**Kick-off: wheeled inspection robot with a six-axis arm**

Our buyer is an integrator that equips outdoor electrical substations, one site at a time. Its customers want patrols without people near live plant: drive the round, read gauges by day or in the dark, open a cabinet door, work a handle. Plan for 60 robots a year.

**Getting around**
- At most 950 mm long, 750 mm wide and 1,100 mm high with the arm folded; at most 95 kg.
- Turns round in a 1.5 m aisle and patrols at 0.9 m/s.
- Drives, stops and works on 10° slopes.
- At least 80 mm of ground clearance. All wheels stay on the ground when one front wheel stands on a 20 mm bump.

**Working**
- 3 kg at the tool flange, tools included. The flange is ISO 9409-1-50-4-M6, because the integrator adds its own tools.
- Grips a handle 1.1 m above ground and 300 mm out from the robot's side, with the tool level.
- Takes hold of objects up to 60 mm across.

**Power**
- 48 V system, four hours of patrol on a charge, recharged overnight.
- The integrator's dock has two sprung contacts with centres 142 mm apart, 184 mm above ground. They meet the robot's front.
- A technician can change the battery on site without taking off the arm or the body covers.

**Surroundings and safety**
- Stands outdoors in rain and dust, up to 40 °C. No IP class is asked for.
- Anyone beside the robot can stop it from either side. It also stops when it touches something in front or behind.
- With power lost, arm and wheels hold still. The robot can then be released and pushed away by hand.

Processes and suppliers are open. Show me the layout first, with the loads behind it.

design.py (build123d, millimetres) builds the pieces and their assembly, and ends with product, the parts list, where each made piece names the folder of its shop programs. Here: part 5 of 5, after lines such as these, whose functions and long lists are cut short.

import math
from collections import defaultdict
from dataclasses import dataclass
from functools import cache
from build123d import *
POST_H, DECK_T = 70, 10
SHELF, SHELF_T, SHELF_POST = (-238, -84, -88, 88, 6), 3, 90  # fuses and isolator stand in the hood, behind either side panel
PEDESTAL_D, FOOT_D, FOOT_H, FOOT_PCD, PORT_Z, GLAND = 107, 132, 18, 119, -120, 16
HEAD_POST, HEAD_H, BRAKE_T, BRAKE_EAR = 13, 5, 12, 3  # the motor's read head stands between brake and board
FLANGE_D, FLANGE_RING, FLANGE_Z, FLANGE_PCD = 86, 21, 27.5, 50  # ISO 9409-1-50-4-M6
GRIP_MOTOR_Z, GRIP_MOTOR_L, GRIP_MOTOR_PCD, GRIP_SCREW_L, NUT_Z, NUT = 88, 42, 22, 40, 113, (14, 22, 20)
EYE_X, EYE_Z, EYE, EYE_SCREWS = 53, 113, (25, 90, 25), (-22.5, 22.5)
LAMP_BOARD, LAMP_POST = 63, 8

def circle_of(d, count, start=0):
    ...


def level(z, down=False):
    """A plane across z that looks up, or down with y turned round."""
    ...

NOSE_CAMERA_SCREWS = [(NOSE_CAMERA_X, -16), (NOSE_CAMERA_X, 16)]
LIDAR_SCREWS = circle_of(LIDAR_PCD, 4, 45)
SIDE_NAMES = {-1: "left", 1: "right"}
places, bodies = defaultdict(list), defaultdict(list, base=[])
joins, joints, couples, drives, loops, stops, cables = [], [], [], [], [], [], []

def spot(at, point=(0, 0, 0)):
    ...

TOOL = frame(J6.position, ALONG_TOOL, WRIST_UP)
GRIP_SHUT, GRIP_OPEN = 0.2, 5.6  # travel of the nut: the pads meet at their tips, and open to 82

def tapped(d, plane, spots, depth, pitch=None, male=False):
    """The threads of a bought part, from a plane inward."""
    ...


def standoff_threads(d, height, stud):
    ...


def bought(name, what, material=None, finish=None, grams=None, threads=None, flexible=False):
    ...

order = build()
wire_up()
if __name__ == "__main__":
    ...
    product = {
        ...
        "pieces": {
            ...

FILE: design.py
            **bought("Antenna", "adhesive dipole antenna 2.4 and 5 GHz, 90 x 18, with coaxial lead", "plastic case", "black plastic", 12),
            **bought("Inertial unit", "inertial measuring unit 12 V, CAN", "aluminium case", "red paint", 40),
            **bought("Arm controller", "arm controller 48 V, Ethernet, CAN, stop inputs and a 24 V 2 A tool outlet", "aluminium case", "dark grey paint", 1300),
            **bought("Bumper switch", "safety edge switch strip 642 mm, normally closed", "rubber", "black rubber", 36),
            **bought("Fan", "axial fan 60 x 60 x 15, 12 V 1.6 W, 28 m3/h", "pbt", "black plastic", 41),
            **bought("Vent filter", "water-repellent filter mat 221 x 56 x 3, adhesive edge", "felt", "black rubber", 4),
            **bought("Sonar", "ultrasonic sensor 22 mm, 12 V, IP67", "pbt", "black plastic", 12),
            **bought("Stop button", "low mushroom stop button for a 16 mm hole, latching, two NC contacts", "pa6", "#c0202a plastic", 16, tapped(16, level(0), [(0, 0)], 12, 1, male=True)),
            **bought("Key switch", "short three-position key switch for a 22 mm hole, 48 V 3 A, with two keys", "zinc alloy", "chrome", 56, tapped(22, level(0), [(0, 0)], 12, 1, male=True)),
            **bought("Switch key", "short three-position key switch for a 22 mm hole, 48 V 3 A, with two keys", "brass with plastic bows", "#e8602c plastic", 14),
            **bought("Service socket", "circular panel socket M24, 8 poles, IP67", "zinc alloy", "chrome", 45, tapped(24, level(0), [(0, 0)], 22, 1, male=True)),
            **bought("Service cap", "dust cap for a circular socket 28 mm", "silicone", "#e8c040 rubber", 8),
            **bought("Panel nut M16", "panel nut M16 x 1", "brass", "nickel", 4, tapped(16, level(4), [(0, 0)], 4, 1)),
            **bought("Panel nut M22", "panel nut M22 x 1", "brass", "nickel", 5, tapped(22, level(4), [(0, 0)], 4, 1)),
            **bought("Panel nut M24", "panel nut M24 x 1", "brass", "nickel", 6, tapped(24, level(4), [(0, 0)], 4, 1)),
            **bought("Grommet", "rubber grommet for an 8 mm hole in 5 mm sheet", "rubber", "black rubber", 0.5),
            **bought("Drain valve", "one-way drain grommet for an 8 mm hole in 2.5 mm sheet", "rubber", "black rubber", 0.4),
            **bought("Foot seal", "O-ring 130 x 3, silicone", "silicone", "grey rubber", 3.5),
            **bought("Lead bush large", "insulating bush 4.2 x 5.5 x 6.5", "pa6", "white plastic", 0.1),
            **bought("Lead bush small", "insulating bush 3.2 x 4.5 x 6.5", "pa6", "white plastic", 0.1),
            **bought("Sealing washer", "NYLON M3"),
            **bought("Flange plug", "slit cable plug for an 18 mm bore and a 3 mm lead, epdm", "rubber EPDM", "black rubber", 2),
            **bought("Nut M3", "ISO4032 M3"),
            **bought("Cable gland", "split cable gland M16 x 1.5, with a slit insert for three 3 mm leads, IP66", "brass", "nickel", 24, tapped(GLAND, level(0), [(0, 0)], 8, male=True)),
            **bought("Lidar", "16-line lidar 115 x 82, 12 V 9 W, Ethernet", "aluminium", "aluminium", 820, tapped(4, level(0, down=True), LIDAR_SCREWS, 8)),
            **bought("Lidar window", "16-line lidar 115 x 82, 12 V 9 W, Ethernet", "polycarbonate", "#0f3d63 plastic", 50),
            **bought("Nose camera", "outdoor camera 12 V 3 W, Ethernet", "aluminium", "#38393b paint", 140, tapped(3, level(0, down=True), [(0, y) for _, y in NOSE_CAMERA_SCREWS], 7)),
            **bought("Depth camera", "stereo depth camera 90 x 25 x 25, USB 5 V 3 W", "aluminium", "aluminium", 68, tapped(3, level(0, down=True), [(0, u) for u in EYE_SCREWS], 6)),
            **bought("Depth camera glass", "stereo depth camera 90 x 25 x 25, USB 5 V 3 W", "glass", "black plastic", 4),
            **bought("Head camera", "camera module 32 x 32 with lens, 12 V 2 W", "aluminium, glass", "black plastic", 35),
            **bought("Lamp lens", "frosted lamp lens 15 x 2", "polycarbonate", "white plastic", 0.4),
            **bought("Camera window", "glass window 27 x 2", "glass", "clear", 3),
            **bought("Sensor window", "glass window 6 x 2", "glass", "clear", 0.1),
            **bought("Grip motor", "brushless planetary gear motor 28 mm, 24 V, 250 rpm, 0.6 N m, with driver, encoder and collared M6 lead screw", "steel", "steel", 170, tapped(3, level(0), circle_of(GRIP_MOTOR_PCD, 2), 6)),
            **bought("Grip screw", "brushless planetary gear motor 28 mm, 24 V, 250 rpm, 0.6 N m, with driver, encoder and collared M6 lead screw", "stainless steel 304", "stainless steel", 10, tapped(6, level(GRIP_SCREW_L), [(0, 0)], GRIP_SCREW_L - 11, male=True)),
            **bought("Thrust bearing seat", "ball thrust bearing F6-14M, 6 x 14 x 5, 2.2 kN", "bearing steel", "ground steel", 1.3),
            **bought("Thrust bearing runner", "ball thrust bearing F6-14M, 6 x 14 x 5, 2.2 kN", "bearing steel", "ground steel", 2.2),
            **bought("Deck post", "hexagon standoff M6 x 70, male and female", "steel", "zinc steel", 45, standoff_threads(6, POST_H, 12)),
            **bought("Shelf post", "hexagon standoff M4 x 90, male and female", "steel", "zinc steel", 29, standoff_threads(4, SHELF_POST, 6)),
            **bought("Standoff M3x10", "hexagon standoff M3 x 10, male and female", "brass", "brass", 2.0, standoff_threads(3, 10, 4)),
            **bought("Standoff M3x8", "hexagon standoff M3 x 8, male and female", "brass", "brass", 1.7, standoff_threads(3, LAMP_POST, 6)),
            **bought("Standoff M3x13", "hexagon standoff M3 x 13, male and female", "brass", "brass", 2.6, standoff_threads(3, HEAD_POST, 8)),
            **bought("Standoff M3x45", "hexagon standoff M3 x 45, male and female", "brass", "brass", 9.0, standoff_threads(3, 45, 8)),
            **bought("Standoff M3x55", "hexagon standoff M3 x 55, male and female", "brass", "brass", 11.0, standoff_threads(3, 55, 8)),
            **bought("Button screw M3x10", "ISO7380 M3x10"),
            **bought("Button screw M3x8", "ISO7380 M3x8"),
            **bought("Button screw M4x12", "ISO7380 M4x12"),
            **bought("Button screw M4x6", "ISO7380 M4x6"),
            **bought("Button screw M4x8", "ISO7380 M4x8"),
            **bought("Button screw M5x12", "ISO7380 M5x12"),
            **bought("Button screw M5x8", "ISO7380 M5x8"),
            **bought("Button screw M6x10", "ISO7380 M6x10"),
            **bought("Button screw M6x12", "ISO7380 M6x12"),
            **bought("Button screw M6x16", "ISO7380 M6x16"),
            **bought("Cap screw M3x10", "ISO4762 M3x10"),
            **bought("Cap screw M3x12", "ISO4762 M3x12"),
            **bought("Cap screw M3x16", "ISO4762 M3x16"),
            **bought("Cap screw M3x25", "ISO4762 M3x25"),
            **bought("Cap screw M3x8", "ISO4762 M3x8"),
            **bought("Cap screw M4x10", "ISO4762 M4x10"),
            **bought("Cap screw M4x12", "ISO4762 M4x12"),
            **bought("Cap screw M4x16", "ISO4762 M4x16"),
            **bought("Cap screw M4x20", "ISO4762 M4x20"),
            **bought("Cap screw M4x25", "ISO4762 M4x25"),
            **bought("Cap screw M4x45", "ISO4762 M4x45"),
            **bought("Cap screw M5x10", "ISO4762 M5x10"),
            **bought("Cap screw M5x16", "ISO4762 M5x16"),
            **bought("Cap screw M5x20", "ISO4762 M5x20"),
            **bought("Cap screw M5x25", "ISO4762 M5x25"),
            **bought("Cap screw M5x30", "ISO4762 M5x30"),
            **bought("Cap screw M6x12", "ISO4762 M6x12"),
            **bought("Cap screw M6x20", "ISO4762 M6x20"),
            **bought("Sunk screw M3x12", "ISO10642 M3x12"),
            **bought("Sunk screw M3x16", "ISO10642 M3x16"),
            **bought("Sunk screw M4x10", "ISO10642 M4x10"),
            **bought("Sunk screw M4x12", "ISO10642 M4x12"),
            **bought("Sunk screw M4x16", "ISO10642 M4x16"),
            **bought("Sunk screw M6x20", "ISO10642 M6x20"),
            **bought("Tapping screw 2.9x13", "TAPPING 2.9x13"),
            **bought("Tapping screw 2.9x16", "TAPPING 2.9x16"),
            **bought("Tapping screw 2.9x9.5", "TAPPING 2.9x9.5"),
        },
        "bodies": bodies,
        # Machine screws are class 12.9, button and sunk heads 10.9; all are set with medium thread locker
        # Ball bearings are drawn at their nominal bore, on seats that are ground to k5
        # Glue is retaining compound on round metal seats, epoxy on tubes and stators, and the tape or bond that suits on plastics and rubber
        # Sealant shuts the necks' spigots, the port plate, the seams of the beam's tunnel and the screws through roof and bezel; the boards are lacquered; neither is drawn
        "joins": joins,
        # The ranges of J1 to J6 are the controller's; it also keeps the arm off the body, which J2 and J3 can reach
        "joints": joints,
        "stops": stops,
        "loops": loops,
        "couples": couples,
        "drives": drives,
        "tools": [{"on": "Tool flange-1", "at": spot(TOOL, (0, 0, FLANGE_Z)), "payload_kg": 3}],
        # The computer keeps to slopes of 10 degrees, and to 0.5 m/s unless the arm is folded; the arm moves at full speed only over the wheelbase, and doesn't reach aft with the tail downhill
        "rolls": {"along": [-1, 0, 0], "wheels": [
            ["left wheel", "Tyre-1"],
            ["right wheel", "Tyre-2"],
            *[[f"{side} omni", *[c for body, names in bodies.items() if body.startswith(f"{side} omni roller") for c in names if "pin" not in c and "core" not in c]] for side in SIDE_NAMES.values()],
        ]},
        # Rails
        #   48 V, 25 Ah battery (54.8 V full), woken by the key switch: 50 A fuse switch, power board, contactor, on 8 mm2 cores and 85 A studs; 46 A with every load at its most
        #   The charging strips feed the battery through a diode and a 5 A fuse, and are dead off the dock
        #   48 V drives, behind the contactor: 10 A fuse to each wheel drive (8.7 A at peak torque and full speed), 15 A to the shunt regulator, which holds the rail under 56 V
        #   48 V arm: 25 A fuse, arm controller, 2.5 mm2 cores (32 A), 50 A terminals; all six joints at rated torque and speed take 22 A, the controller's limit; it gives the gripper 24 V
        #   24 V, 6 A converter, fused at 5 A: safety relay, contactor and precharge coils, logic and brakes of the wheel drives
        #   12 V, 10 A converter, fused at 5 A: computer, which feeds lidar, cameras, lamp board, sonars, fans, router and inertial unit
        # Drivers and inputs
        #   Wheel motors with brake and encoder: one hybrid cable each to its wheel drive; CAN comes by way of the inertial unit
        #   J1 to J6: 48 V and CAN from the arm controller, board to board through the hollow shafts; each board drives its motor (13 A peak, wrists 4 A) and brake
        #   A sensor on the board reads the joint's code ring; the motor's is read by its read head, which plugs into the board
        #   A plug with a 120 ohm resistor ends the bus in J6's outlet; it is not drawn
        #   Gripper, depth camera and head camera: the three leads in the outside sleeve; the head camera switches the lamp board
        #   Router: two coaxial leads to the antennas in the box
        #   Stop buttons in series: safety relay, which lets the drives ramp down for 0.6 s, then drops the contactor, the wheel drives' torque and the arm controller's enable
        #   At start and reset it closes the power board's precharge relay, and 0.5 s later the contactor in its place
        #   Bumper switches: inputs of their own, which stop the robot; the computer's lead then mutes the pressed one for 3 s, to back away at 0.1 m/s
        #   The key's third position holds the torque off and opens the wheel brakes for pushing; with a flat battery the charging strips take an outside supply
        #   Leads of several cores are drawn as one smooth sheath, and all without their plugs and ties
        "cables": cables,
        "order": order,
        "show": [
            {"move": {"roll": 500}, "seconds": 1.5},
            {"move": {"J1": -70, "J2": -75, "J3": -55, "J4": -25, "J5": 20, "grip": -GRIP_OPEN * 360}, "seconds": 2},
            {"move": {"J2": -100, "J3": -80, "J4": -20, "J5": 0}, "light": True, "seconds": 1},
            {"move": {"grip": -400}, "seconds": 0.7},
            {"move": {"J6": 90}, "seconds": 0.8},
            {"move": {"J6": 0, "grip": -GRIP_OPEN * 360}, "seconds": 0.8},
            {"move": {"J1": 0, "J2": 0, "J3": 0, "J4": 0, "grip": 0}, "seconds": 1.7},
        ],
        "spec": {"grams": 80000, "volts": 48},
    }
